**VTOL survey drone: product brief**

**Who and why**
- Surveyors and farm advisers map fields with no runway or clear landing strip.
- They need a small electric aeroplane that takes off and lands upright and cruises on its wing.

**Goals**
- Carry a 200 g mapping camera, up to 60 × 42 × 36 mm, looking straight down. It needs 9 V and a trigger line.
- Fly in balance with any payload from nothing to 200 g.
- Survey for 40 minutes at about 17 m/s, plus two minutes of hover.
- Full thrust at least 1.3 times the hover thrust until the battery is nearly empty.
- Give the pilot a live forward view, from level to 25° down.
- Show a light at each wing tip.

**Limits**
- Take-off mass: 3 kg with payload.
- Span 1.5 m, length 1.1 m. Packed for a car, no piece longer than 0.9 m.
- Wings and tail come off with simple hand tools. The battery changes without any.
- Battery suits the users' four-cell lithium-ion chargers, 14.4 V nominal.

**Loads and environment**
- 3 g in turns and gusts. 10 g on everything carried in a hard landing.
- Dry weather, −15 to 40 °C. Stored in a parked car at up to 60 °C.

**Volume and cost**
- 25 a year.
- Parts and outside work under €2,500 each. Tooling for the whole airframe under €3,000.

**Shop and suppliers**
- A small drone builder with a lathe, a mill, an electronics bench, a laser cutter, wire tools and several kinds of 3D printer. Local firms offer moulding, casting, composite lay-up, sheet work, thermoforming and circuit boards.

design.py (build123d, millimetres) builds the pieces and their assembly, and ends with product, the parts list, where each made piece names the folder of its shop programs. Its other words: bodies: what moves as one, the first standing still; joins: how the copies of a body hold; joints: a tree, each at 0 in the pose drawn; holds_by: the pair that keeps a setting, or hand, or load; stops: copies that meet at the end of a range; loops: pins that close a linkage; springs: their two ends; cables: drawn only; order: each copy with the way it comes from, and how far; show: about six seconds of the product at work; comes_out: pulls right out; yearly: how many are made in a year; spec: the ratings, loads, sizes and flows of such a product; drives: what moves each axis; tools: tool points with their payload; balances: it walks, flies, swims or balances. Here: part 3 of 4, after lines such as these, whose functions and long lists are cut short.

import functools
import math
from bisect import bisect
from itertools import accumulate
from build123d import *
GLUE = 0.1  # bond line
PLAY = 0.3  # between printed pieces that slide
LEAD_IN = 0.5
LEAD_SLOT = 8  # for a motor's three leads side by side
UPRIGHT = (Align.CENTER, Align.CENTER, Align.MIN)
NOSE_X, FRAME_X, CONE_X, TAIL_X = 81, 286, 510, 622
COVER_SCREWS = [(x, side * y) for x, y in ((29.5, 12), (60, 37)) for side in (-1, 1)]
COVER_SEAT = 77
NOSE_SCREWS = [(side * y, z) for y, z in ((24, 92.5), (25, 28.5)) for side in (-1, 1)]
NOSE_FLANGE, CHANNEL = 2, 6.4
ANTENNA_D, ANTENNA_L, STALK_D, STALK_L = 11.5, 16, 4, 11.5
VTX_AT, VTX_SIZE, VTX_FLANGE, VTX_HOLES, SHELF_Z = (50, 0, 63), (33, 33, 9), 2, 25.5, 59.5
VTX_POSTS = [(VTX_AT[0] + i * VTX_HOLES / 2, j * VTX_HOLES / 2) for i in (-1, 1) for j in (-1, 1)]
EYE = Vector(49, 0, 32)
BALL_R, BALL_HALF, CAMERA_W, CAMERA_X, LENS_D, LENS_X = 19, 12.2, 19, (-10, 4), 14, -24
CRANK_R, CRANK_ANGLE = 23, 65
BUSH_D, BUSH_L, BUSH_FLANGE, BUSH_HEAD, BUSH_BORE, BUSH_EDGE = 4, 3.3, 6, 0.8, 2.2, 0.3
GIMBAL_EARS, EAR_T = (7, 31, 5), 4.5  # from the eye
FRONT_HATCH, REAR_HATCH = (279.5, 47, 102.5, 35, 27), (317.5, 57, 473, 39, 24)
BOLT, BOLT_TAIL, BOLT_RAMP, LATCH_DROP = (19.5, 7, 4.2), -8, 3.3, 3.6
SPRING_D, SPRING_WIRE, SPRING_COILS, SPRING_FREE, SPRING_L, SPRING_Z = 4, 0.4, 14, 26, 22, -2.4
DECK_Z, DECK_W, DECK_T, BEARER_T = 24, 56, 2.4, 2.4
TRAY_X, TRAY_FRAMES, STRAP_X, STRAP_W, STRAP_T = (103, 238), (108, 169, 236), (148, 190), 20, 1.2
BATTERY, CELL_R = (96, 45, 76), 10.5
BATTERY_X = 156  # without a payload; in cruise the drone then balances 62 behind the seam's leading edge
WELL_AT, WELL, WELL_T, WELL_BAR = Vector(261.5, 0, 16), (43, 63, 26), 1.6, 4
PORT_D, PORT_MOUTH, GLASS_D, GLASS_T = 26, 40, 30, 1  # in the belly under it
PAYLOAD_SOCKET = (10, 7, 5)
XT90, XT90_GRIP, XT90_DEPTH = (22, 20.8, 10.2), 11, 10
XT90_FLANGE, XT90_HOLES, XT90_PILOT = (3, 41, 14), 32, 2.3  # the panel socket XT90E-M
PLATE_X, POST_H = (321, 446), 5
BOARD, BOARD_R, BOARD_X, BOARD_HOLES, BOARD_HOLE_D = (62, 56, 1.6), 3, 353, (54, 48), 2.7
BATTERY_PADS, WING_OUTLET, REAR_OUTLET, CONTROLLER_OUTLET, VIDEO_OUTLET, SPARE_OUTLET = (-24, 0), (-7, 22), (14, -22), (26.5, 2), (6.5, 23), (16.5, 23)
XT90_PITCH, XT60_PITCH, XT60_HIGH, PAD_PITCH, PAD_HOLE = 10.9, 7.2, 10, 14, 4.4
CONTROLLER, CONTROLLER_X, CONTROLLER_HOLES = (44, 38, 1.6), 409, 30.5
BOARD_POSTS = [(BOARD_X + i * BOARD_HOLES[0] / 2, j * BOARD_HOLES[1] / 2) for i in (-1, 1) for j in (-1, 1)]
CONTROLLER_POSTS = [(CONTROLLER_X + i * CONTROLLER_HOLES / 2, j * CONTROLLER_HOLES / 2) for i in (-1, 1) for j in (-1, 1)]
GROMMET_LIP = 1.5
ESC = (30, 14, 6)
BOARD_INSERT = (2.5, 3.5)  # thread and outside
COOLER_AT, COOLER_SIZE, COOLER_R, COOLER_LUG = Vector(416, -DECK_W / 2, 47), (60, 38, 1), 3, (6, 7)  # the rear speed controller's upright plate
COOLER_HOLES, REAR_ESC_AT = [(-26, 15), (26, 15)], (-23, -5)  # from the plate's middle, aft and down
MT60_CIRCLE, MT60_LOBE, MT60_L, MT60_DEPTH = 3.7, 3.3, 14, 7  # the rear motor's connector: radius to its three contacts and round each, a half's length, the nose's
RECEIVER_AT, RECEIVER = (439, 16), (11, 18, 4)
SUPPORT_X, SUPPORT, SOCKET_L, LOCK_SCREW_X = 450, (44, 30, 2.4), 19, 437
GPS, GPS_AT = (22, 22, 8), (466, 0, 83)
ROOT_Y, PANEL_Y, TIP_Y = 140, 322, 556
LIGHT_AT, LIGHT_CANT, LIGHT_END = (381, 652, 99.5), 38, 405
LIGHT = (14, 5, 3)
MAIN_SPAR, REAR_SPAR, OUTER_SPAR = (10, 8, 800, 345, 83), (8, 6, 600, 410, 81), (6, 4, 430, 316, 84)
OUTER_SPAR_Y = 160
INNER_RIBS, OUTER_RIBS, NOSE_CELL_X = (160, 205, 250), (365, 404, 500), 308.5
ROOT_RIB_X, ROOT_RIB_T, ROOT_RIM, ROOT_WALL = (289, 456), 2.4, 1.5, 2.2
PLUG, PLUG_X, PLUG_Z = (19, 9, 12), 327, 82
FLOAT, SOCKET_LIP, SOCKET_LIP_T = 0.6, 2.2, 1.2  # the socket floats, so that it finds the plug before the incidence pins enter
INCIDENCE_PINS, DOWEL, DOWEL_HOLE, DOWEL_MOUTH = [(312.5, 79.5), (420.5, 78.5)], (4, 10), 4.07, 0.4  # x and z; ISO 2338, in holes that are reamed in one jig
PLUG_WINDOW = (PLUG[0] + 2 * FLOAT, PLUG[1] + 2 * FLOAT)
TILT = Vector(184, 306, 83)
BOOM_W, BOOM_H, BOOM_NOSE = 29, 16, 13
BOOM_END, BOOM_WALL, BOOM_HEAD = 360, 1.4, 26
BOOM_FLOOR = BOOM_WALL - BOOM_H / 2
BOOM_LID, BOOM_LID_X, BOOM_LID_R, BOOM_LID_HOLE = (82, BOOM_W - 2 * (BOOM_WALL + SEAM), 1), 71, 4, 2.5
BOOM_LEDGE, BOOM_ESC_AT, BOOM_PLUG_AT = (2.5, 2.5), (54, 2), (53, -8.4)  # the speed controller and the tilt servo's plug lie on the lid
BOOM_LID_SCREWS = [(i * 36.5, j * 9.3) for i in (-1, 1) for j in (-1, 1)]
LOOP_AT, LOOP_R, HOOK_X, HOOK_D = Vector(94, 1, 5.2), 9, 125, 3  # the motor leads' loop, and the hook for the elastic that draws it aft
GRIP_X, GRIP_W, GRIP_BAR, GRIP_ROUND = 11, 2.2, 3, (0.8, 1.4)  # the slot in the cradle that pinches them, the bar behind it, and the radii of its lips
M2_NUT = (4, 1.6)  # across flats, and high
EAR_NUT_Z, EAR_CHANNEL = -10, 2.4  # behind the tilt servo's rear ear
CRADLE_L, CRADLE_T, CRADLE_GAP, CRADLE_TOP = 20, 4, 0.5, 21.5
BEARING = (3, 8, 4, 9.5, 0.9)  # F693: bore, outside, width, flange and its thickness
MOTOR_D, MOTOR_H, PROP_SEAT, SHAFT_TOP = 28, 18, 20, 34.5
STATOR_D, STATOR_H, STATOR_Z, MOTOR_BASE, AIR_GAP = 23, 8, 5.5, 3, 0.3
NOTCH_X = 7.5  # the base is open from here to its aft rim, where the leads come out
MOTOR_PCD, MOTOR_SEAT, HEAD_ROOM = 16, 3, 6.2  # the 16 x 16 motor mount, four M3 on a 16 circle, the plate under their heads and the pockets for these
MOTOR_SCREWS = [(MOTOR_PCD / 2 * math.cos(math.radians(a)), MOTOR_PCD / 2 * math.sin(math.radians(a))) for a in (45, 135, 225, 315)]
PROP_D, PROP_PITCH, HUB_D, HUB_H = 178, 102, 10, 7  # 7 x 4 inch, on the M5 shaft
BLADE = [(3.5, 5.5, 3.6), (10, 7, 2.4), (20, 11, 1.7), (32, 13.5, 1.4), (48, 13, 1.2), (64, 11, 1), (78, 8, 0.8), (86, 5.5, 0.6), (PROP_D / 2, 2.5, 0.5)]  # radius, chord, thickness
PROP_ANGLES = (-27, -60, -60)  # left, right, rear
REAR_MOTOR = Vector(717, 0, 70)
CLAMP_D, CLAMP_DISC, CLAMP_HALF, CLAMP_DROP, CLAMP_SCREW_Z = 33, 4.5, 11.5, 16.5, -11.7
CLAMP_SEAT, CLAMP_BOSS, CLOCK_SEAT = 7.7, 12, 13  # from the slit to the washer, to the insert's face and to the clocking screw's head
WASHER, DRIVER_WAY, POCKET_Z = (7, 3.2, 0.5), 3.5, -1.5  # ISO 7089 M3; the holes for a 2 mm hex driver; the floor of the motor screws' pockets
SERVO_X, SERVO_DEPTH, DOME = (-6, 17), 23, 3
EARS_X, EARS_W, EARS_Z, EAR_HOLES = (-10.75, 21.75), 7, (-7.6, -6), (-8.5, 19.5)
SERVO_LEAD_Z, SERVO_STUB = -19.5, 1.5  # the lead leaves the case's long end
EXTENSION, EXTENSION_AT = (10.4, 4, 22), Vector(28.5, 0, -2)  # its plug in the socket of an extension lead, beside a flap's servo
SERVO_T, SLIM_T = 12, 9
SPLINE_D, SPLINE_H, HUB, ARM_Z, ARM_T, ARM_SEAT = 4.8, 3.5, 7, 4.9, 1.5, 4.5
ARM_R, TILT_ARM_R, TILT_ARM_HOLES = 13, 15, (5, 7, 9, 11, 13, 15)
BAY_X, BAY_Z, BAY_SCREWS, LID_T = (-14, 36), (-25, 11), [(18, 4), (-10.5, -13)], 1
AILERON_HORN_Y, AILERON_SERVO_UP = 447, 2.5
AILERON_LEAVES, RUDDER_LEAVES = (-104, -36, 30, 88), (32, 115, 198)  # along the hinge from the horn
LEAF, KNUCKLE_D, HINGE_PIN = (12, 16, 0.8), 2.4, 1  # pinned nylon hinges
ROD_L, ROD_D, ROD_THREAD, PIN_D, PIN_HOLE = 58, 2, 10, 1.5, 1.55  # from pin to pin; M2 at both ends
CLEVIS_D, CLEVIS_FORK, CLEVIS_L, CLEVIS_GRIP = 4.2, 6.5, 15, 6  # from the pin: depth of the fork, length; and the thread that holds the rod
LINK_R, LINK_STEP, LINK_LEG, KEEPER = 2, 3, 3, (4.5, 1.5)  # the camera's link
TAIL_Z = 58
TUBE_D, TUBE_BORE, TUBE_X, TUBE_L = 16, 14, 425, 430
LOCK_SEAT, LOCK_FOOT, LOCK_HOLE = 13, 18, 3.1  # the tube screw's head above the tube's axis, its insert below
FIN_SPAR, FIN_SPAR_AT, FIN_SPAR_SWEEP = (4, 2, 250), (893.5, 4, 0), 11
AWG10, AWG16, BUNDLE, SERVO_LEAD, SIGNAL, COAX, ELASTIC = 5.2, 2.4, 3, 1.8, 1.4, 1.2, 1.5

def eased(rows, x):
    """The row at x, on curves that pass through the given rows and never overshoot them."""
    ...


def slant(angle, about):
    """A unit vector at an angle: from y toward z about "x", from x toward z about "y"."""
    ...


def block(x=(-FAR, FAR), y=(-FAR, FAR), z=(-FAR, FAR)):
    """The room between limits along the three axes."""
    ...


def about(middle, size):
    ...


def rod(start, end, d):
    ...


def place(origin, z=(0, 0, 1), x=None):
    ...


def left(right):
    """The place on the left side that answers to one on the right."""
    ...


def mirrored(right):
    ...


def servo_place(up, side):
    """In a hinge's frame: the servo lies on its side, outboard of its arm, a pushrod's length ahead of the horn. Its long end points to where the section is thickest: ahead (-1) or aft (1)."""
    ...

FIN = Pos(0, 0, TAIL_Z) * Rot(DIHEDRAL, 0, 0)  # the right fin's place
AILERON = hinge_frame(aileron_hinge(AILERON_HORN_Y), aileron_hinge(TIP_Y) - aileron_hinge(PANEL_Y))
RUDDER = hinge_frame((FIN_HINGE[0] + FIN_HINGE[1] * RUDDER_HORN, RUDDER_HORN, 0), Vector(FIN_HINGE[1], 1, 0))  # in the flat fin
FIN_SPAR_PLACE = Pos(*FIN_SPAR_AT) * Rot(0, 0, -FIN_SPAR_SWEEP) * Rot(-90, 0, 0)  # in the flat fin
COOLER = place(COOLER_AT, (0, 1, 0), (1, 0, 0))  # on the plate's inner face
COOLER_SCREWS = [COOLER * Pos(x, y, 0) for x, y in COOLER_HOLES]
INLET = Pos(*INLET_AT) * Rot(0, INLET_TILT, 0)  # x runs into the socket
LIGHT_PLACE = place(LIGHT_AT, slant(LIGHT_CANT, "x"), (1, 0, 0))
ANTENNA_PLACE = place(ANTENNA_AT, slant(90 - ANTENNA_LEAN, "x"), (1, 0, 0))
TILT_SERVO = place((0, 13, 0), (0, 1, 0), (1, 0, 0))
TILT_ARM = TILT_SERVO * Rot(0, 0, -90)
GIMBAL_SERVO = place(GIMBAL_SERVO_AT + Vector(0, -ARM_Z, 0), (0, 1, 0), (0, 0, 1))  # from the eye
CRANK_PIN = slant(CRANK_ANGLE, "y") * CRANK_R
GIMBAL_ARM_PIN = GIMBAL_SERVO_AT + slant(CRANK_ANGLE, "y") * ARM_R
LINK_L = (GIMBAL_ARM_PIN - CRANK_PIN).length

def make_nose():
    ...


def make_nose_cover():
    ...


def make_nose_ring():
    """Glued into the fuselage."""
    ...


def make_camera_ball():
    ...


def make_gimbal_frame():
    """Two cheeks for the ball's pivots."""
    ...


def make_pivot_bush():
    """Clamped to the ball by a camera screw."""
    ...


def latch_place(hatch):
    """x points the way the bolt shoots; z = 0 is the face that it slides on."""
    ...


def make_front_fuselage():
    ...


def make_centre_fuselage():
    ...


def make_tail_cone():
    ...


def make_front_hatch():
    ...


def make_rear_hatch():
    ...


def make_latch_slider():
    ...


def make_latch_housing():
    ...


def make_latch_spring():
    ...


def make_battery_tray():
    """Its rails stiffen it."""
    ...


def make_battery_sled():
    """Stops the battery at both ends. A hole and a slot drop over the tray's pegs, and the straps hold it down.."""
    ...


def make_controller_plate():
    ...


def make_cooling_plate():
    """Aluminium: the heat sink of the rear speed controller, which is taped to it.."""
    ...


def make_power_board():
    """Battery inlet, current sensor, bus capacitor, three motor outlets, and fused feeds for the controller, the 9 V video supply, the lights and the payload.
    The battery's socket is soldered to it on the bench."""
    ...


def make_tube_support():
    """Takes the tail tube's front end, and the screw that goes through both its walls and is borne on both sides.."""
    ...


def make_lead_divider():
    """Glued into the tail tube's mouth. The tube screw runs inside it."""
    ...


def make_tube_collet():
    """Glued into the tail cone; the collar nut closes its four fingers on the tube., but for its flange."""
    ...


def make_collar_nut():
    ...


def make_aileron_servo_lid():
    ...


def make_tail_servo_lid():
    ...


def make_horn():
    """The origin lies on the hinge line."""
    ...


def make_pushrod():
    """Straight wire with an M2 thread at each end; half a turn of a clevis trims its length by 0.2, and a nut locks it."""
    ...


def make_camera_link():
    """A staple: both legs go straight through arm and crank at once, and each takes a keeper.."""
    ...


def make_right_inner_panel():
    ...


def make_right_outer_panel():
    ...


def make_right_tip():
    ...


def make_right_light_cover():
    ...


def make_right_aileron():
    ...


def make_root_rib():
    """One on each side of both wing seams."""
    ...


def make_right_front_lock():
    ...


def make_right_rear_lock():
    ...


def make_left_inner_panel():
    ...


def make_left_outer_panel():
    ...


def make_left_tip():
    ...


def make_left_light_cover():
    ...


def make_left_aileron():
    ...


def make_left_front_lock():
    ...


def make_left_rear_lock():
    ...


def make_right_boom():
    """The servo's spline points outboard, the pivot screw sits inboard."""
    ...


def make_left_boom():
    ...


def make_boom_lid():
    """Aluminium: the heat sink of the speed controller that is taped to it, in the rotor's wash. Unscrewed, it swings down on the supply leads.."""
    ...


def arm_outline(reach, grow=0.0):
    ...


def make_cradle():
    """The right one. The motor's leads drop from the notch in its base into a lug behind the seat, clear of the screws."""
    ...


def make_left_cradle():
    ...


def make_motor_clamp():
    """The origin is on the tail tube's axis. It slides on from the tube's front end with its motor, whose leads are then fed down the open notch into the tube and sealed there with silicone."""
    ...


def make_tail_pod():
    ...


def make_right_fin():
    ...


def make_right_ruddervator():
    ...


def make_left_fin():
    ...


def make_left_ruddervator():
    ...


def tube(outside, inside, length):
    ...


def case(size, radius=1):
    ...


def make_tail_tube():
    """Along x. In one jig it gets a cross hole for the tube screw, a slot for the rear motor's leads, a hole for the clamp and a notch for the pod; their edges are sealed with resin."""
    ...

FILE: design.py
def make_motor_stator():
    """Base with the notch for the leads, bearing tower and wound stator of twelve teeth; the base's face is z = 0."""
    with BuildPart() as part:
        Cylinder(MOTOR_D / 2 - 0.5, MOTOR_BASE, align=UPRIGHT)
        chamfer(part.edges().sort_by(Axis.Z)[0], 0.8)
        with BuildSketch():
            with Locations((NOTCH_X + MOTOR_D / 2, 0)):
                RectangleRounded(MOTOR_D, LEAD_SLOT, 1)
        extrude(amount=MOTOR_BASE, mode=Mode.SUBTRACT)
        Cylinder(5.5, 14, align=UPRIGHT)
        with BuildSketch(Plane.XY.offset(STATOR_Z)):
            Circle(STATOR_D / 2)
            with PolarLocations(STATOR_D / 2 - 1.5, 12):
                Rectangle(5, 1.2, mode=Mode.SUBTRACT)
        extrude(amount=STATOR_H)
        Cylinder(2.02, 14, align=UPRIGHT, mode=Mode.SUBTRACT)
        add([rod((x, y, 0), (x, y, MOTOR_BASE), 3) for x, y in MOTOR_SCREWS], mode=Mode.SUBTRACT)
    return part.part


def make_motor_bell():
    """Magnet bell with its spokes, the propeller's boss and the M5 shaft."""
    r, magnets, boss = MOTOR_D / 2, STATOR_D / 2 + AIR_GAP, HUB_D / 2
    with BuildPart() as part:
        with BuildSketch(Plane.XZ):
            Polygon((0, 1), (2, 1), (2, 14.05), (4, 14.05), (4, 15.5), (magnets, 15), (magnets, 3.6), (r, 3.6), (r, MOTOR_H - 1.8), (r - 1, MOTOR_H - 0.8),
                    (boss + 1, MOTOR_H - 0.4), (boss, MOTOR_H + 0.6), (boss, PROP_SEAT), (2.5, PROP_SEAT), (2.5, SHAFT_TOP - LEAD_IN), (2.5 - LEAD_IN, SHAFT_TOP), (0, SHAFT_TOP), align=None)
        revolve(axis=Axis.Z)
        with BuildSketch(Plane.XY.offset(14.5)):
            Circle(11)
            Circle(6.5, mode=Mode.SUBTRACT)
            with PolarLocations(9, 5):
                Rectangle(7, 2.4, mode=Mode.SUBTRACT)
        extrude(amount=5, mode=Mode.SUBTRACT)
    return part.part


@functools.cache
def make_propeller():
    """Turns anticlockwise, seen from above."""
    def section(r, chord, thick):
        pitch = min(math.degrees(math.atan(PROP_PITCH / (2 * math.pi * r))), 23)
        return Plane((r, 0, HUB_H / 2), x_dir=slant(pitch, "x"), z_dir=(1, 0, 0)) * Wire.make_ellipse(chord / 2, thick / 2)
    blade = Solid.make_loft([section(*eased(BLADE, BLADE[0][0] + (PROP_D / 2 - BLADE[0][0]) * math.sin(k * math.pi / 30) ** 1.3)) for k in (*range(13), 15)])
    with BuildPart() as part:
        Cylinder(HUB_D / 2, HUB_H, align=UPRIGHT, rotation=(0, 0, 90))
        with PolarLocations(0, 2):
            add(blade)
        Cylinder(2.52, HUB_H, align=UPRIGHT, mode=Mode.SUBTRACT)
    return part.part


def make_reverse_propeller():
    return mirrored(make_propeller())


def servo_case(thick):
    with BuildPart() as part:
        add(block(SERVO_X, about(0, thick), (-SERVO_DEPTH, -DOME)))
        add(block(EARS_X, about(0, EARS_W), EARS_Z))
        add([rod((0, 0, -DOME), (0, 0, 0), thick - 0.6), rod((6, 0, -DOME), (6, 0, -0.6), 4.5)])
        add(rod((SERVO_X[1], 0, SERVO_LEAD_Z), (SERVO_X[1] + SERVO_STUB, 0, SERVO_LEAD_Z), SERVO_LEAD))
        add([rod((x, 0, EARS_Z[0]), (x, 0, EARS_Z[1]), 2.3) for x in EAR_HOLES], mode=Mode.SUBTRACT)
        add(rod((0, 0, -5), (0, 0, 0), SPLINE_D + 0.04), mode=Mode.SUBTRACT)
    return part.part


def spline_outline():
    with BuildSketch() as outline:
        Polygon(*((r * math.cos(k * math.pi / 15), r * math.sin(k * math.pi / 15)) for k, r in enumerate([SPLINE_D / 2 - 0.02, SPLINE_D / 2 - 0.35] * 15)), align=None)
    return outline.sketch


def make_servo_output():
    with BuildPart() as part:
        add(rod((0, 0, -4.95), (0, 0, 0.4), SPLINE_D))
        with BuildSketch():
            add(spline_outline())
        extrude(amount=SPLINE_H)
        add(rod((0, 0, -1), (0, 0, SPLINE_H), 2), mode=Mode.SUBTRACT)
    return part.part


def servo_arm(reach, holes, d):
    with BuildPart() as part:
        add(rod((0, 0, 0.5), (0, 0, ARM_Z), HUB))
        with BuildSketch(Plane.XY.offset(ARM_Z)):
            add(arm_outline(reach))
            with Locations(*((x, 0) for x in holes)):
                Circle(d / 2, mode=Mode.SUBTRACT)
        extrude(amount=ARM_T / 2, both=True)
        with BuildSketch():
            add(spline_outline())
        extrude(amount=SPLINE_H, mode=Mode.SUBTRACT)
        with Locations((0, 0, ARM_Z + ARM_T / 2)):
            CounterBoreHole(1.1, 2.2, ARM_Z + ARM_T / 2 - ARM_SEAT)
    return part.part


def make_servo_plug():
    """A servo's three-pin plug, keyed by its bevels, in the socket of its extension lead; along z."""
    with BuildPart() as part:
        add(block(about(0, 7.9), about(0, 2.7), about(0, EXTENSION[2])))
        chamfer(part.edges().filter_by(Axis.Z).group_by(Axis.Y)[0], 0.6)
        add(block(about(0, EXTENSION[0]), about(0, EXTENSION[1]), (5 - EXTENSION[2] / 2, EXTENSION[2] / 2)))
    return part.part


def make_clevis():
    """The pin lies along z, the rod along x."""
    with BuildPart() as part:
        with BuildSketch():
            SlotCenterPoint((CLEVIS_FORK / 2, 0), (CLEVIS_FORK, 0), CLEVIS_D)
        extrude(amount=CLEVIS_D / 2, both=True)
        add(rod((CLEVIS_FORK, 0, 0), (CLEVIS_L, 0, 0), CLEVIS_D - 0.4))
        add(block((-CLEVIS_D, CLEVIS_FORK), z=about(0, ARM_T + 0.2)), mode=Mode.SUBTRACT)
        add([rod((CLEVIS_FORK, 0, 0), (CLEVIS_L, 0, 0), ROD_D), rod((0, 0, -CLEVIS_D), (0, 0, CLEVIS_D), PIN_D - 0.04)], mode=Mode.SUBTRACT)
    return part.part


def make_clevis_pin():
    with BuildPart() as part:
        Cylinder(PIN_D / 2, CLEVIS_D)
        chamfer(part.edges().sort_by(Axis.Z)[0], 0.2)
        add(rod((0, 0, CLEVIS_D / 2), (0, 0, CLEVIS_D / 2 + 0.6), 2 * PIN_D))
    return part.part


def make_hinge_leaf():
    """The fixed half of a hinge, with its two knuckles and the pin along y."""
    with BuildPart() as part:
        add([block((-LEAF[0], 0), about(0, LEAF[1]), about(0, LEAF[2])), rod((0, -LEAF[1] / 2, 0), (0, LEAF[1] / 2, 0), KNUCKLE_D)])
        add(block(about(0, KNUCKLE_D + 0.2), about(0, LEAF[1] / 2 + 0.1)), mode=Mode.SUBTRACT)
        add(rod((0, -LEAF[1] / 2, 0), (0, LEAF[1] / 2, 0), HINGE_PIN))
    return part.part


def make_flap_leaf():
    """The half that turns, with the middle knuckle."""
    with BuildPart() as part:
        add([block((KNUCKLE_D / 2 + 0.1, LEAF[0]), about(0, LEAF[1]), about(0, LEAF[2])), block((0, LEAF[0]), about(0, LEAF[1] / 2), about(0, LEAF[2]))])
        add(rod((0, -LEAF[1] / 4, 0), (0, LEAF[1] / 4, 0), KNUCKLE_D))
        add(rod((0, -LEAF[1], 0), (0, LEAF[1], 0), HINGE_PIN + 0.04), mode=Mode.SUBTRACT)
    return part.part


def make_bearing_inner():
    return tube(5.2, BEARING[0], BEARING[2])


def make_bearing_outer():
    """With its shields; the flange is at the top."""
    with BuildPart() as part:
        Cylinder(BEARING[1] / 2, BEARING[2], align=UPRIGHT)
        add(rod((0, 0, BEARING[2] - BEARING[4]), (0, 0, BEARING[2]), BEARING[3]))
        Hole(2.62, 2 * BEARING[2])
        with BuildSketch(Plane.XY, Plane.XY.offset(BEARING[2])):
            Circle(3.4)
        extrude(amount=0.3, both=True, mode=Mode.SUBTRACT)
    return part.part


def make_camera():
    with BuildPart() as part:
        add(block(CAMERA_X, about(0, CAMERA_W), about(0, CAMERA_W)))
        fillet(part.edges().filter_by(Axis.X), 2)
        add([rod((CAMERA_X[0], 0, 0), (LENS_X + 4, 0, 0), LENS_D - 2), rod((LENS_X + 4, 0, 0), (LENS_X, 0, 0), LENS_D - 0.5)])
        add(rod((LENS_X, 0, 0), (LENS_X + 0.6, 0, 0), LENS_D - 4), mode=Mode.SUBTRACT)
        add([rod((0, side * CAMERA_W / 2, 0), (0, side * (CAMERA_W / 2 - 4.5), 0), 2) for side in (-1, 1)], mode=Mode.SUBTRACT)
    return part.part


def make_transmitter():
    """A finned case on a flange with holes 25.5 square."""
    with BuildPart() as part:
        add(case(VTX_SIZE, 3))
        with Locations((0, 0, VTX_SIZE[2])):
            with GridLocations(0, 3, 1, 6):
                Box(VTX_SIZE[0], 1.6, 4, mode=Mode.SUBTRACT)
            with GridLocations(VTX_HOLES + 3, VTX_HOLES + 3, 2, 2):
                Box(9, 9, 2 * (VTX_SIZE[2] - VTX_FLANGE), mode=Mode.SUBTRACT)
            with GridLocations(VTX_HOLES, VTX_HOLES, 2, 2):
                Hole(1.2)
    return part.part


def make_speed_controller():
    """A board on a flat heat spreader, which is its underside; a shrink sleeve grips the leads."""
    return case(ESC)


def mt60_outline(grow=0.0):
    """Across x: a rounded triangle, one corner flattened so that it mates one way only. It is 14 over its corners, and passes the collet and the tube support."""
    with BuildSketch(Plane.YZ) as outline:
        RegularPolygon(MT60_CIRCLE, 3, rotation=-90)
        offset(amount=MT60_LOBE + grow)
        with Locations((0, 1 - MT60_CIRCLE - MT60_LOBE - grow)):
            Rectangle(MT60_L, MT60_L, align=(Align.CENTER, Align.MAX), mode=Mode.SUBTRACT)
    return outline.sketch


def make_rear_speed_controller():
    """The same, with the motor's socket soldered to its upper end."""
    at = Pos(ESC[0] / 2, 0, ESC[2] / 2)
    with BuildPart() as part:
        add(case(ESC))
        extrude(at * mt60_outline(), MT60_L)
        extrude(at * Pos(MT60_L, 0, 0) * mt60_outline(-0.9), -MT60_DEPTH - PLAY, mode=Mode.SUBTRACT)
    return part.part


def make_motor_plug():
    """Soldered on once the leads are through the tube; its shoulder is x = 0."""
    with BuildPart() as part:
        extrude(mt60_outline(-0.88), -MT60_DEPTH)
        chamfer(part.edges().group_by(Axis.X)[0], 0.3)
        extrude(mt60_outline(), MT60_L)
    return part.part


def make_satellite_receiver():
    """A ceramic patch antenna on a shielded board."""
    with BuildPart() as part:
        add(case((GPS[0], GPS[1], GPS[2] - 3), 2))
        add(case((GPS[0] - 4, GPS[1] - 4, GPS[2]), 1.5))
    return part.part


def make_antenna():
    with BuildPart() as part:
        add(rod((0, 0, STALK_L), (0, 0, STALK_L + ANTENNA_L), ANTENNA_D))
        fillet(part.edges().filter_by(GeomType.CIRCLE), 1.2)
        add(rod((0, 0, -6), (0, 0, STALK_L), STALK_D))
    return part.part


def make_flight_controller():
    """A wing controller with holes 30.5 square: processor, regulators and the two rows of servo pins."""
    with BuildPart() as part:
        add(case(CONTROLLER, 2))
        with GridLocations(CONTROLLER_HOLES, CONTROLLER_HOLES, 2, 2):
            Hole(2, 2 * CONTROLLER[2])
        with Locations((0, 0, CONTROLLER[2])):
            for x, y, *size in ((0, 0, 12, 12, 1.6), (-14, 0, 8, 16, 5), (0, -14, 21, 7.6, 9), (0, 14, 21, 7.6, 9), (17, 0, 7, 20, 4.5)):
                with Locations((x, y)):
                    Box(*size, align=UPRIGHT)
    return part.part


def make_grommet():
    with BuildPart() as part:
        add(tube(6, 2.3, CONTROLLER[2] + 2 * GROMMET_LIP))
        add(Pos(0, 0, GROMMET_LIP) * tube(8, 4, CONTROLLER[2]), mode=Mode.SUBTRACT)
    return part.part


def make_battery():
    with BuildPart() as part:
        Box(*BATTERY, align=UPRIGHT)
        fillet(part.edges().filter_by(Axis.Z), CELL_R)
        fillet(part.edges().group_by(Axis.Z)[-1], 2)
    return part.part


def make_strap():
    """Round the battery and its sled, and through the tray; z = 0 is the tray's underside."""
    with BuildPart() as part:
        with BuildSketch(Plane.YZ):
            with Locations((0, BATTERY[2] / 2 + DECK_T)):
                loop = Rectangle(BATTERY[1], BATTERY[2] + 2 * DECK_T, mode=Mode.PRIVATE)
            loop = loop.faces()[0]
            loop = loop.fillet_2d(2, loop.vertices().group_by(Axis.Y)[-1])
            offset(loop, STRAP_T)
            add(loop, mode=Mode.SUBTRACT)
        extrude(amount=STRAP_W / 2, both=True)
    return part.part


def make_payload_strap():
    """Round the bars of the well and back on itself; drawn tight, as it is without a payload."""
    with BuildPart() as part:
        with BuildSketch(Plane.YZ):
            RectangleRounded(WELL[1] + 2 * (WELL_T + STRAP_T), WELL_BAR + 2 * STRAP_T, STRAP_T)
            Rectangle(WELL[1] + 2 * WELL_T, WELL_BAR, mode=Mode.SUBTRACT)
        extrude(amount=STRAP_W / 2, both=True)
    return part.part


def make_wing_socket():
    """Two power and six signal contacts, keyed, with a lip above and below for a floating mount; its face is z = 0, the body lies behind it."""
    with BuildPart() as part:
        add(block(about(0, PLUG[0]), about(0, PLUG[1]), (-PLUG[2], 0)))
        add(plug_nose(0.05), mode=Mode.SUBTRACT)
        chamfer(part.faces().sort_by(Axis.Z)[-1].inner_wires()[0].edges(), LEAD_IN)
        add([block(about(0, PLUG[0]), (side * PLUG[1] / 2, side * (PLUG[1] / 2 + SOCKET_LIP)), (-ROOT_RIB_T - 0.1 - SOCKET_LIP_T, -ROOT_RIB_T - 0.1)) for side in (-1, 1)])
    return part.part


def make_wing_plug():
    """Its tapered nose finds the socket anywhere in its float."""
    with BuildPart() as part:
        add(plug_nose(0))
        chamfer(part.edges().group_by(Axis.Z)[0], 0.8)
        add(block(about(0, PLUG_WINDOW[0] - 2 * GLUE), about(0, PLUG_WINDOW[1] - 2 * GLUE), (0, PLUG[2])))
    return part.part


def plug_nose(grow):
    with BuildPart() as part:
        add(block(about(0, PLUG[0] - 3 + grow), about(0, PLUG[1] - 3 + grow), (-6 - 4 * grow, 0)))
        chamfer(part.edges().filter_by(Axis.Z).group_by(Axis.X)[0], 2)
    return part.part


def xt90_outline(grow):
    """Across x; one end is pointed, so that it mates one way only."""
    with BuildSketch(Plane.YZ) as outline:
        Rectangle(XT90[1] + grow, XT90[2] + grow)
        chamfer(outline.vertices().group_by(Axis.X)[0], 3 + grow / 4)
    return outline.sketch


def make_battery_socket():
    """XT90E-M, with two holes in its flange; its mouth is x = 0."""
    with BuildPart() as part:
        with BuildSketch(Plane.YZ):
            RectangleRounded(*XT90_FLANGE[1:], 5)
            with GridLocations(XT90_HOLES, 0, 2, 1):
                Circle(1.6, mode=Mode.SUBTRACT)
        extrude(amount=XT90_FLANGE[0])
        extrude(xt90_outline(0), XT90[0])
        extrude(xt90_outline(-2), XT90_DEPTH + 0.3, mode=Mode.SUBTRACT)
    return part.part


def make_battery_plug():
    with BuildPart() as part:
        extrude(xt90_outline(0), -XT90_GRIP)
        extrude(xt90_outline(-1.96), XT90_DEPTH)
    return part.part


def screw(d, length, head, high, kind):
    """kind: "pan" with a cross recess, "button" or "cap" with a hexagon socket."""
    with BuildPart() as part:
        Cylinder(head / 2, high, align=UPRIGHT)
        fillet(part.edges().sort_by(Axis.Z)[-1], {"pan": 0.5, "button": 0.84, "cap": 0.1}[kind] * high)
        add(rod((0, 0, -length), (0, 0, 0), d))
        chamfer(part.edges().sort_by(Axis.Z)[0], 0.12 * d)
        with BuildSketch(Plane.XY.offset(high)):
            if kind == "pan":
                Rectangle(d, d / 4)
                Rectangle(d / 4, d)
            else:
                RegularPolygon({"button": 1, "cap": 1.25}[kind] * d / 3, 6, major_radius=False)
        extrude(amount=-0.6 * high, mode=Mode.SUBTRACT)
    return part.part


def make_incidence_pin():
    with BuildPart() as part:
        Cylinder(DOWEL[0] / 2, DOWEL[1], align=UPRIGHT)
        chamfer(part.edges().filter_by(GeomType.CIRCLE), DOWEL[0] / 10)
    return part.part


def heat_set_insert(d, outside):
    with BuildPart() as part:
        with BuildSketch():
            Circle(outside / 2)
            Circle(d / 2, mode=Mode.SUBTRACT)
        extrude(amount=-4)
    return part.part


def hexagon_nut(d, flats, high):
    with BuildPart() as part:
        with BuildSketch():
            RegularPolygon(flats / 2, 6, major_radius=False)
            Circle(d / 2, mode=Mode.SUBTRACT)
        extrude(amount=high)
    return part.part


def make_prop_nut():
    with BuildPart() as part:
        with BuildSketch():
            RegularPolygon(4, 6, major_radius=False)
        extrude(amount=4.7)
        Cylinder(3.75, 6.2, align=UPRIGHT)
        fillet(part.edges().sort_by(Axis.Z)[-1], 0.6)
        Hole(2.5, 20)
    return part.part


# ---------------------------------------------------------------- places; of each pair the left one comes first

def pair(right):
    return [left(right), right]


def rotor(stator, angle):
    """The places of a bell, its propeller and its nut."""
    return [stator * Rot(0, 0, angle) * Pos(0, 0, z) for z in (0, PROP_SEAT, PROP_SEAT + HUB_H)]


def link_place(start, end, across):
    return place(start, across, Vector(end) - Vector(start))


def point(at, *xyz):
    return (at * Pos(*xyz)).position


def way(at, *xyz):
    return point(at, *xyz) - at.position


UPSIDE_DOWN, FACING_LEFT, FACING_RIGHT, FACING_AFT, FACING_AHEAD = Rot(180, 0, 0), Rot(90, 0, 0), Rot(-90, 0, 0), Rot(0, 90, 0), Rot(0, -90, 0)
HEADS = pair(Pos(TILT))
BOOM_LIDS = [head * Pos(BOOM_LID_X, 0, BOOM_FLOOR) for head in HEADS]
ON_LID = BOOM_FLOOR + BOOM_LID[2]
REAR_ESC = COOLER * Pos(*REAR_ESC_AT, 0) * Rot(0, 0, -90)  # upright
MOTOR_PLUG = REAR_ESC * Pos(ESC[0] / 2 + MT60_L, 0, ESC[2] / 2)
PAYLOAD_OUTLET = Pos(WELL_AT) * Pos(WELL[0] / 2 - PAYLOAD_SOCKET[0] / 2, WELL[1] / 2 + WELL_T, WELL[2] - PAYLOAD_SOCKET[1] / 2) * FACING_RIGHT
STATORS = [*(head * Pos(0, 0, CRADLE_TOP) for head in HEADS), Pos(REAR_MOTOR)]
BELLS, PROPELLERS, PROP_NUTS = zip(*(rotor(stator, angle) for stator, angle in zip(STATORS, PROP_ANGLES)))
TILT_SERVOS, BEARINGS = pair(Pos(TILT) * TILT_SERVO), pair(Pos(TILT) * Pos(0, -BOOM_W / 2, 0) * FACING_LEFT)
CLAMP = Pos(REAR_MOTOR.X, 0, TAIL_Z)
LOCK_SCREW = Pos(LOCK_SCREW_X, 0, TAIL_Z + LOCK_SEAT)
LATCHES = [latch_place(hatch) for hatch in (FRONT_HATCH, REAR_HATCH)]
PLUGS = pair(place((PLUG_X, ROOT_Y, PLUG_Z), (0, 1, 0), (1, 0, 0)))
PLATE_Z = DECK_Z + DECK_T
POST_Z, BATTERY_Z = PLATE_Z + POST_H, PLATE_Z + DECK_T

# Each flap on the right: its hinge, its servo's height, the side that its horn stands on, the servo's thickness, its leaves
FLAPS = [(AILERON, AILERON_SERVO_UP, -1, SERVO_T, AILERON_LEAVES), (FIN * RUDDER, 0, 1, SLIM_T, RUDDER_LEAVES)]
HINGES = [at for hinge, *_ in FLAPS for at in pair(hinge)]
FLAP_SERVOS = [at for hinge, up, side, *_ in FLAPS for at in pair(hinge * servo_place(up, side))]
FLAP_ARMS = [at for hinge, up, side, *_ in FLAPS for at in pair(hinge * servo_place(up, side) * Rot(0, 0, 90))]
LIDS = [at for hinge, up, side, thick, _ in FLAPS for at in pair(hinge * servo_place(up, side) * Pos(0, -side * (thick + LID_T) / 2, 0))]
LID_SCREWS = [at for hinge, up, side, thick, _ in FLAPS for x, z in BAY_SCREWS
              for at in pair(hinge * servo_place(up, side) * Pos(x, -side * (thick / 2 + LID_T), z) * Rot(90 * side, 0, 0))]
SERVO_PLUGS = [*pair(Pos(TILT) * place((*BOOM_PLUG_AT, ON_LID + EXTENSION[0] / 2), (1, 0, 0), (0, 0, 1))), *(at * Pos(EXTENSION_AT) for at in FLAP_SERVOS)]
HORNS = [at for hinge, _, side, *_ in FLAPS for at in pair(hinge * Rot(90 - 90 * side, 0, 0))]
PUSHRODS = [link_place(point(arm, ARM_R, 0, ARM_Z), point(horn, 0, 0, ARM_R), way(arm, 0, 0, 1)) for arm, horn in zip(FLAP_ARMS, HORNS)]
CLEVISES = [at * end for at in PUSHRODS for end in (Pos(), Pos(ROD_L, 0, 0) * Rot(0, 0, 180))]
LEAVES = [at for hinge, *_, leaves in FLAPS for y in leaves for at in pair(hinge * Pos(0, y, 0))]
CAMERA_SERVO = Pos(EYE) * GIMBAL_SERVO
CAMERA_ARM = CAMERA_SERVO * Rot(0, 0, 90 - CRANK_ANGLE)
CAMERA_LINK = link_place(EYE + GIMBAL_ARM_PIN, EYE + CRANK_PIN, (0, 1, 0))
BUSHES = pair(Pos(EYE) * Pos(0, BALL_HALF, 0) * FACING_RIGHT)
ARMS = [*pair(Pos(TILT) * TILT_ARM), *FLAP_ARMS, CAMERA_ARM]

if __name__ == "__main__":
    tapping, long_tapping = screw(2.2, 6.5, 4.2, 1.83, "pan"), screw(2.2, 9.5, 4.2, 1.83, "pan")
    button, insert = screw(3, 6, 5.7, 1.65, "button"), heat_set_insert(3, 4)
    spar = lambda size: tube(*size[:3])
    assembly = Compound(children=[
        make_centre_fuselage(),  # Centre fuselage-1
        make_front_fuselage(),  # Front fuselage-1
        make_tail_cone(),  # Tail cone-1
        make_nose(),  # Nose-1
        make_nose_cover(),  # Nose cover-1
        Pos(NOSE_X, 0, 0) * make_nose_ring(),  # Nose ring-1
        make_front_hatch(),  # Front hatch-1
        make_rear_hatch(),  # Rear hatch-1
        *[at * make_latch_slider() for at in LATCHES],  # Latch slider
        *[at * make_latch_housing() for at in LATCHES],  # Latch housing
        *[at * Pos(BOLT_TAIL, 0, SPRING_Z) * FACING_AHEAD * make_latch_spring() for at in LATCHES],  # Latch spring
        Pos(0, 0, DECK_Z) * make_battery_tray(),  # Battery tray-1
        Pos(BATTERY_X, 0, PLATE_Z) * make_battery_sled(),  # Battery sled-1
        Pos(BATTERY_X, 0, BATTERY_Z) * make_battery(),  # Battery-1
        *[Pos(x, 0, DECK_Z) * make_strap() for x in STRAP_X],  # Battery strap
        Pos(WELL_AT) * Pos(0, 0, -GLASS_T) * rod((0, 0, 0), (0, 0, GLASS_T), GLASS_D),  # Port glass-1
        Pos(WELL_AT) * Pos(0, 0, WELL[2] - WELL_BAR / 2) * make_payload_strap(),  # Payload strap-1
        PAYLOAD_OUTLET * case(PAYLOAD_SOCKET),  # Payload socket-1
        INLET * make_battery_socket(),  # Battery socket-1
        *[INLET * Pos(0, y, 0) * FACING_AHEAD * screw(2.9, 9.5, 5.5, 2.41, "pan") for y in about(0, XT90_HOLES)],  # Socket screw
        INLET * make_battery_plug(),  # Battery plug-1
        Pos(0, 0, DECK_Z) * make_controller_plate(),  # Controller plate-1
        Pos(BOARD_X, 0, POST_Z) * make_power_board(),  # Power board-1
        *[Pos(x, y, POST_Z) * heat_set_insert(*BOARD_INSERT) for x, y in BOARD_POSTS],  # Board insert
        *[Pos(x, y, POST_Z + BOARD[2]) * screw(BOARD_INSERT[0], 6, 4.5, 2.5, "cap") for x, y in BOARD_POSTS],  # Board screw
        Pos(CONTROLLER_X, 0, POST_Z + GROMMET_LIP) * make_flight_controller(),  # Flight controller-1
        *[Pos(x, y, POST_Z) * make_grommet() for x, y in CONTROLLER_POSTS],  # Grommet
        *[Pos(x, y, POST_Z + CONTROLLER[2] + 2 * GROMMET_LIP) * long_tapping for x, y in CONTROLLER_POSTS],  # Controller screw
        *[at * make_speed_controller() for at in pair(Pos(TILT) * Pos(*BOOM_ESC_AT, ON_LID))],  # Speed controller
        COOLER * Pos(0, 0, -COOLER_SIZE[2]) * make_cooling_plate(),  # Cooling plate-1
        *[at * Pos(0, 0, -COOLER_SIZE[2]) * UPSIDE_DOWN * tapping for at in COOLER_SCREWS],  # Cooling plate screw
        REAR_ESC * make_rear_speed_controller(),  # Rear speed controller-1
        MOTOR_PLUG * make_motor_plug(),  # Motor plug-1
        Pos(*RECEIVER_AT, PLATE_Z) * case(RECEIVER),  # Radio receiver-1
        Pos(GPS_AT) * make_satellite_receiver(),  # Satellite receiver-1
        Pos(VTX_AT) * make_transmitter(),  # Video transmitter-1
        *[Pos(x, y, VTX_AT[2] + VTX_FLANGE) * tapping for x, y in VTX_POSTS],  # Transmitter screw
        *[at * make_antenna() for at in pair(ANTENNA_PLACE)],  # Antenna
        *[Pos(x, y, COVER_SEAT) * tapping for x, y in COVER_SCREWS],  # Cover screw
        *[Pos(NOSE_X - NOSE_FLANGE, y, z) * FACING_AHEAD * button for y, z in NOSE_SCREWS],  # Nose screw
        *[Pos(NOSE_X, y, z) * FACING_AHEAD * insert for y, z in NOSE_SCREWS],  # Nose insert
        Pos(EYE) * make_gimbal_frame(),  # Gimbal frame-1
        *[at * long_tapping for at in pair(Pos(EYE + Vector(GIMBAL_EARS) + Vector(EAR_T, 0, 0)) * FACING_AFT)],  # Gimbal screw
        Pos(EYE) * make_camera_ball(),  # Camera ball-1
        Pos(EYE) * make_camera(),  # Camera-1
        *[at * make_pivot_bush() for at in BUSHES],  # Pivot bush
        *[at * Pos(0, 0, BUSH_L + BUSH_HEAD) * screw(2, 10, 4, 1.6, "pan") for at in BUSHES],  # Camera screw
        CAMERA_LINK * make_camera_link(),  # Camera link-1
        *[CAMERA_LINK * Pos(x, 0, -ARM_T / 2 - 0.1 - KEEPER[1]) * tube(KEEPER[0], PIN_D - 0.1, KEEPER[1]) for x in (0, LINK_L)],  # Link keeper
        *[at * make_root_rib() for side in (-1, 1) for at in pair(Pos(0, ROOT_Y + side * ROOT_RIB_T / 2, 0))],  # Root rib
        *[at * make_incidence_pin() for x, z in INCIDENCE_PINS for at in pair(Pos(x, ROOT_Y - DOWEL[1] / 2, z) * FACING_RIGHT)],  # Incidence pin
        *[at * make_wing_socket() for at in PLUGS],  # Wing socket
        *[at * make_wing_plug() for at in PLUGS],  # Wing plug
        Pos(MAIN_SPAR[3], -MAIN_SPAR[2] / 2, MAIN_SPAR[4]) * FACING_RIGHT * spar(MAIN_SPAR),  # Main spar-1
        Pos(REAR_SPAR[3], -REAR_SPAR[2] / 2, REAR_SPAR[4]) * FACING_RIGHT * spar(REAR_SPAR),  # Rear spar-1
        *[at * spar(OUTER_SPAR) for at in pair(Pos(OUTER_SPAR[3], OUTER_SPAR_Y, OUTER_SPAR[4]) * FACING_RIGHT)],  # Outer spar
        make_left_inner_panel(),  # Left inner panel-1
        make_right_inner_panel(),  # Right inner panel-1
        make_left_outer_panel(),  # Left outer panel-1
        make_right_outer_panel(),  # Right outer panel-1
        make_left_tip(),  # Left tip-1
        make_right_tip(),  # Right tip-1
        make_left_light_cover(),  # Left light cover-1
        make_right_light_cover(),  # Right light cover-1
        *[at * case(LIGHT) for at in pair(LIGHT_PLACE)],  # Tip light
        make_left_aileron(),  # Left aileron-1
        make_right_aileron(),  # Right aileron-1
        make_left_front_lock(),  # Left front lock-1
        make_right_front_lock(),  # Right front lock-1

        make_left_rear_lock(),  # Left rear lock-1
        make_right_rear_lock(),  # Right rear lock-1
        HEADS[0] * make_left_boom(),  # Left boom-1
        HEADS[1] * make_right_boom(),  # Right boom-1
        *[at * make_boom_lid() for at in BOOM_LIDS],  # Boom lid
        *[at * Pos(x, y, 0) * UPSIDE_DOWN * tapping for at in BOOM_LIDS for x, y in BOOM_LID_SCREWS],  # Boom lid screw
        HEADS[0] * make_left_cradle(),  # Left cradle-1
        HEADS[1] * make_cradle(),  # Cradle-1
        *[at * make_bearing_inner() for at in BEARINGS],  # Bearing inner ring
        *[at * make_bearing_outer() for at in BEARINGS],  # Bearing outer ring
        *[at * insert for at in BEARINGS],  # Pivot insert
        *[at * Pos(0, 0, BEARING[2]) * screw(3, 8, 5.7, 1.65, "button") for at in BEARINGS],  # Pivot screw
        *[at * servo_case(SERVO_T) for at in [*TILT_SERVOS, *FLAP_SERVOS[:2]]],  # Servo
        *[at * servo_case(SLIM_T) for at in [*FLAP_SERVOS[2:], CAMERA_SERVO]],  # Slim servo
        *[at * make_servo_output() for at in ARMS[:4]],  # Servo output
        *[at * make_servo_output() for at in ARMS[4:]],  # Slim servo output
        *[at * servo_arm(TILT_ARM_R, TILT_ARM_HOLES, 1) for at in ARMS[:2]],  # Tilt arm
        *[at * servo_arm(ARM_R, (ARM_R - 3, ARM_R), PIN_HOLE) for at in ARMS[2:]],  # Servo arm
        *[at * Pos(0, 0, ARM_SEAT) * screw(2, 4, 4, 1.6, "pan") for at in ARMS],  # Arm screw
        *[at * Pos(x, 0, EARS_Z[1]) * tapping for at, ears in zip((*TILT_SERVOS, CAMERA_SERVO), (1, 1, 2)) for x in EAR_HOLES[:ears]],  # Servo screw
        *[at * Pos(EAR_HOLES[1], 0, EARS_Z[1]) * screw(2, 8, 4, 1.6, "pan") for at in TILT_SERVOS],  # Ear screw
        *[at * Pos(EAR_HOLES[1], 0, EAR_NUT_Z - M2_NUT[1]) * hexagon_nut(2, *M2_NUT) for at in TILT_SERVOS],  # Ear nut
        *[at * make_servo_plug() for at in SERVO_PLUGS],  # Servo plug
        *[at * make_aileron_servo_lid() for at in LIDS[:2]],  # Aileron servo lid
        *[at * make_tail_servo_lid() for at in LIDS[2:]],  # Tail servo lid
        *[at * tapping for at in LID_SCREWS],  # Lid screw
        *[at * make_horn() for at in HORNS],  # Horn
        *[at * make_pushrod() for at in PUSHRODS],  # Pushrod
        *[at * make_clevis() for at in CLEVISES],  # Clevis
        *[at * make_clevis_pin() for at in CLEVISES],  # Clevis pin
        *[at * Pos(CLEVIS_L, 0, 0) * FACING_AFT * hexagon_nut(ROD_D, *M2_NUT) for at in CLEVISES],  # Clevis nut
        *[at * make_hinge_leaf() for at in LEAVES],  # Hinge leaf
        *[at * make_flap_leaf() for at in LEAVES],  # Flap leaf
        *[at * make_motor_stator() for at in STATORS],  # Motor stator
        *[at * make_motor_bell() for at in BELLS],  # Motor bell
        *[at * Pos(x, y, -MOTOR_SEAT) * UPSIDE_DOWN * button for at in STATORS for x, y in MOTOR_SCREWS],  # Motor screw
        PROPELLERS[0] * make_propeller(),  # Propeller-1
        *[at * make_reverse_propeller() for at in PROPELLERS[1:]],  # Reverse propeller
        *[at * make_prop_nut() for at in PROP_NUTS],  # Propeller nut
        Pos(SUPPORT_X, 0, TAIL_Z) * make_tube_support(),  # Tube support-1
        LOCK_SCREW * Pos(0, 0, -LOCK_SEAT - LOCK_FOOT) * UPSIDE_DOWN * insert,  # Support insert-1
        LOCK_SCREW * screw(3, 40, 5.5, 3, "cap"),  # Tube screw-1
        Pos(TAIL_X, 0, TAIL_Z) * make_tube_collet(),  # Tube collet-1
        Pos(TAIL_X, 0, TAIL_Z) * make_collar_nut(),  # Collar nut-1
        Pos(TUBE_X, 0, TAIL_Z) * make_tail_tube(),  # Tail tube-1
        Pos(TUBE_X, 0, TAIL_Z) * make_lead_divider(),  # Lead divider-1
        CLAMP * make_motor_clamp(),  # Motor clamp-1
        CLAMP * Pos(0, CLAMP_BOSS, CLAMP_SCREW_Z) * FACING_RIGHT * insert,  # Clamp insert-1
        CLAMP * Pos(0, -CLAMP_SEAT, CLAMP_SCREW_Z) * FACING_LEFT * tube(*WASHER),  # Clamp washer-1
        CLAMP * Pos(0, -CLAMP_SEAT - WASHER[2], CLAMP_SCREW_Z) * FACING_LEFT * screw(3, 20, 5.7, 1.65, "button"),  # Clamp screw-1
        CLAMP * Pos(0, CLOCK_SEAT, 0) * FACING_RIGHT * heat_set_insert(*BOARD_INSERT),  # Clocking insert-1
        CLAMP * Pos(0, CLOCK_SEAT, 0) * FACING_RIGHT * screw(BOARD_INSERT[0], 6, 4.5, 2.5, "cap"),  # Clocking screw-1
        make_tail_pod(),  # Tail pod-1
        *[at * spar(FIN_SPAR) for at in pair(FIN * FIN_SPAR_PLACE)],  # Fin spar
        left(FIN) * make_left_fin(),  # Left fin-1
        FIN * make_right_fin(),  # Right fin-1
        left(FIN) * make_left_ruddervator(),  # Left ruddervator-1
        FIN * make_right_ruddervator(),  # Right ruddervator-1
    ])


# ---------------------------------------------------------------- harness

def lead(d, colours, *corners, bend=3.5, ends_on=None, straights=1):
    """A lead through its corners, each rounded to bend diameters, with a core for each colour; its last straights may belong to a moving body."""
    corners, colours = [Vector(c) for c in corners], colours.split()
    ways = [(b - a).normalized() for a, b in zip(corners, corners[1:])]
    core = d / (1 + 1 / math.sin(math.pi / len(colours))) if colours[1:] else d
    aside = Plane((0, 0, 0), z_dir=ways[0]).x_dir * (d - core) / 2
    points = [(corners[0], ways[0], aside)]
    for corner, before, after in zip(corners[1:], ways, ways[1:]):
        turn = before.get_angle(after)
        reach = max(bend * d * math.tan(math.radians(turn) / 2), 2)
        points.append((corner - before * reach, before, aside))
        aside = aside.rotate(Axis((0, 0, 0), before.cross(after)), turn) if turn > 0.01 else aside
        points.append((corner + after * reach, after, aside))
    points.append((corners[-1], ways[-1], aside))
    return [{"d": round(core, 1), "finish": f"{colour} rubber",
             "through": [[ends_on if ends_on and k >= len(points) - 2 * straights else "airframe", xyz(p + out.rotate(Axis((0, 0, 0), w), 360 * n / len(colours))), xyz(w)]
                         for k, (p, w, out) in enumerate(points)]} for n, colour in enumerate(colours)]


def xyz(v):
    return [round(c, 4) for c in Vector(v)]


def outlet(at, dx=0.0, dy=0.0, high=11):
    """The top of a plug on the power board."""
    return Vector(BOARD_X + at[0] + dx, at[1] + dy, POST_Z + BOARD[2] + high)


def header(dx, y, high=9):
    """The top of a plug on the flight controller."""
    return Vector(CONTROLLER_X + dx, y, POST_Z + GROMMET_LIP + CONTROLLER[2] + high)


def at_z(p, z):
    return Vector(p.X, p.Y, z)


def arch(start, end, z):
    """Up from one plug, across at z, and down to another."""
    return start, at_z(start, z), at_z(Vector(end), z), end


def servo_lead(servo):
    """From a flap's servo to its plug."""
    return [point(servo, x, 0, z) for x, z in ((SERVO_X[1] + SERVO_STUB, SERVO_LEAD_Z), (EXTENSION_AT.X, SERVO_LEAD_Z), (EXTENSION_AT.X, EXTENSION_AT.Z - EXTENSION[2] / 2))]


def into_motor(k, base):
    """A phase's last two corners: up into the notch in a motor's base, and inside the bell to the winding."""
    return [Vector(base) + Vector(x, k * PHASE_PITCH, z) for x, z in ((GRIP_X, 0.5), (NOTCH_X + 0.5, STATOR_Z))]


def motor_lead(k):
    """From the speed controller round a loop, which rolls ahead and pays out the 22 that a full tilt takes, to the slot in the cradle. From the pivot.
    The three phases lie in a bundle round the loop, and side by side where the tilt bends them."""
    (x, middle, top), y, sunk = LOOP_AT, k * PHASE_PITCH, 0 if k else 2.2
    r, z, pad, on_servo = LOOP_R - y / 2, top - sunk, (BOOM_ESC_AT[1] + 3 - y, -1 - sunk / 2), SERVO_T / 2 + PHASE_PITCH / 2
    return [(ESC_BACK, *pad), (ESC_BACK + 4, *pad), (x - 10, middle + r, z), (x + r, middle + r, z), (x + r, middle - r, z), (x - 10, middle - r, z),
            (ESC_BACK - 3, y / 2, z), (ESC_BACK - 16, y / 2, z), (BOOM_HEAD + 18, y, z), (BOOM_HEAD + 10, y, top), (BOOM_HEAD + 3, y, top), (BOOM_HEAD - 4, y, on_servo),
            (GRIP_X, y, on_servo), *into_motor(k, (0, 0, CRADLE_TOP))]


def rear_motor_lead(k):
    """From the plug over an arch, which gives the slack to pull it, into the tube left of the divider, and along it to the motor."""
    p = point(MOTOR_PLUG, MT60_L, k * MT60_CIRCLE * math.sin(math.radians(60)), MT60_CIRCLE / 2 if k else -MT60_CIRCLE)
    duct = [Vector(x, y, TAIL_Z) + slant(turn, "x") * k * PHASE_PITCH for x, y, turn in ((SUPPORT_X + 5, -DUCT_Y, 90), (500, -3, 60), (540, -1.5, 30), (580, 0, 0))]
    return [*arch(p, (p.X, -DUCT_Y, duct[0].Z), p.Z + 10), *duct, (REAR_MOTOR.X + GRIP_X, k * PHASE_PITCH, TAIL_Z), *into_motor(k, REAR_MOTOR)]


def side_leads(side, sign):
    """The leads of one wing, its tilt head, its fin and its antenna."""
    def run(d, colour, *corners, **words):
        return lead(d, colour, *((p.X, sign * p.Y, p.Z) for p in map(Vector, corners)), **words)

    socket, plug, duct, tilt_lead = ROOT_Y - PLUG[2], ROOT_Y + PLUG[2], -4, point(TILT_SERVO, 0, 0, SERVO_LEAD_Z).Y
    in_head = lambda *inside: [TILT + Vector(p) for p in inside]
    to_boom = lambda x, y, *inside: [(x, plug, PLUG_Z - 1), (x, INNER_RIBS[-1], PLUG_Z - 1), (x, TILT.Y + y, TILT.Z + duct), *in_head(*inside)]
    past_boom = lambda x, y: [(x, plug, PLUG_Z + 3), (x, y, PLUG_Z + 3)]
    past_plug = lambda servo, *beyond: [point(servo, EXTENSION_AT.X, 0, EXTENSION_AT.Z + EXTENSION[2] / 2 + z) for z in beyond]
    aileron, rudder, pins, tail_pins, lights = FLAP_SERVOS[1], FLAP_SERVOS[3], header(-8, 16), header(-7 - 2 * sign, 12), outlet(SPARE_OUTLET, -2 + sign, high=6)
    (plug_front, plug_back), plug_y = about(BOOM_PLUG_AT[0], EXTENSION[2]), BOOM_PLUG_AT[1]
    light_z, tail_z = 73 + sign, TAIL_Z + 1.2 * sign
    return [
        *(run(AWG16, colour, p, at_z(p, 54), (PLUG_X + dx, 54, 68), (PLUG_X + dx, 72, PLUG_Z), (PLUG_X + dx, socket, PLUG_Z))
          for colour, s in POLES for dx in [s * XT60_PITCH / 2] for p in [outlet(WING_OUTLET, dx, high=XT60_HIGH)]),
        run(BUNDLE, "grey", pins, at_z(pins, 61), (BOARD_X + 25, pins.Y, 61), (BOARD_X + 4, pins.Y, 63), (PLUG_X + 7, 36, 69), (PLUG_X + 7, 66, PLUG_Z), (PLUG_X + 7, socket, PLUG_Z)),
        lead(SIGNAL, "red black", lights, at_z(lights, light_z), (PLUG_X, sign * 8, light_z), (PLUG_X, sign * 45, PLUG_Z - 3), (PLUG_X, sign * socket, PLUG_Z - 3)),
        *(run(AWG16, colour, *to_boom(PLUG_X + 1.7 + 1.35 * s, 1.4 * s - 0.6, (ESC_BACK, 1.4 * s - 0.6, duct))) for colour, s in POLES),
        run(SIGNAL, "white black", *to_boom(PLUG_X + 5.3, 3.6, (ESC_BACK, 3.6, duct))),
        run(SERVO_LEAD, SERVO_CORES, *to_boom(PLUG_X - 2, -4.8, (100, -4.8, duct), (80, plug_y, duct), (plug_back, plug_y, duct))),
        run(SERVO_LEAD, SERVO_CORES, *in_head((SERVO_X[1] + SERVO_STUB, tilt_lead, 0), (BOOM_HEAD - 4, tilt_lead, 0), (BOOM_HEAD + 4, tilt_lead, 2), (plug_front - 3, plug_y, 2), (plug_front, plug_y, 2))),
        *(run(AWG16, "black", *in_head(*motor_lead(k)), bend=3.02, ends_on=f"{side} cradle", straights=2) for k in PHASES),
        # A silicone cord draws the loop aft with 1 to 2 N, so the leads stay taut in their groove as the cradle comes back
        run(ELASTIC, "white", *in_head(LOOP_AT + Vector(LOOP_R + PHASE_PITCH, 0, 0), (HOOK_X - HOOK_D / 2, LOOP_AT.Y, LOOP_AT.Z))),
        run(SERVO_LEAD, SERVO_CORES, *past_boom(PLUG_X + 4, OUTER_RIBS[1] + 5), *past_plug(aileron, 12, 0)),
        run(SERVO_LEAD, SERVO_CORES, *servo_lead(aileron)),
        run(SIGNAL, "red black", *past_boom(PLUG_X - 1, OUTER_RIBS[1] + 5), (PLUG_X - 5, 440, 85), (PLUG_X - 5, 482, 85), (PLUG_X - 1, OUTER_RIBS[2] - 4, 85), (PLUG_X + 1, TIP_Y + 10, 84.5),
            (LIGHT_AT[0] - 3, 615, 88), point(LIGHT_PLACE, -3, 0, -11), point(LIGHT_PLACE, -3, 0, 0)),
        lead(SERVO_LEAD, SERVO_CORES, tail_pins, at_z(tail_pins, tail_z - 5 - 2 * sign), (TUBE_X - 12, DUCT_Y, tail_z), (SUPPORT_X + 5, DUCT_Y, tail_z), (540, 2.5 + sign, tail_z - 3.5),
             *(Vector(p.X, sign * p.Y, p.Z) for p in (*(Vector(x, 3, TAIL_Z - 4) for x in (640, TUBE_X + TUBE_L + 6)), *past_plug(rudder, 24, 0)))),
        run(SERVO_LEAD, SERVO_CORES, *servo_lead(rudder)),
        run(COAX, "black", VTX_TOP, at_z(VTX_TOP, 79), point(ANTENNA_PLACE, 0, 0, -13), point(ANTENNA_PLACE, 0, 0, -6))]


SERVO_CORES = "brown red orange"
POLES, PHASES, PHASE_PITCH = (("red", 1), ("black", -1)), (-1, 0, 1), 2.5
DUCT_Y = 4.2  # where leads lie beside the divider
ESC_BACK = BOOM_ESC_AT[0] + ESC[0] / 2
VTX_TOP, VTX_BACK = Vector(VTX_AT) + Vector(13.5, 6, VTX_SIZE[2]), VTX_AT[0] + VTX_SIZE[0] / 2
ESC_AHEAD, ESC_BEHIND = (point(REAR_ESC, 0, y, ESC[2] / 2) for y in about(0, ESC[1]))
PAYLOAD_PINS, CAMERA_LEAD = point(PAYLOAD_OUTLET, PAYLOAD_SOCKET[0] / 2, 0, PAYLOAD_SOCKET[2] / 2), point(CAMERA_SERVO, SERVO_X[1] + SERVO_STUB, 0, SERVO_LEAD_Z)
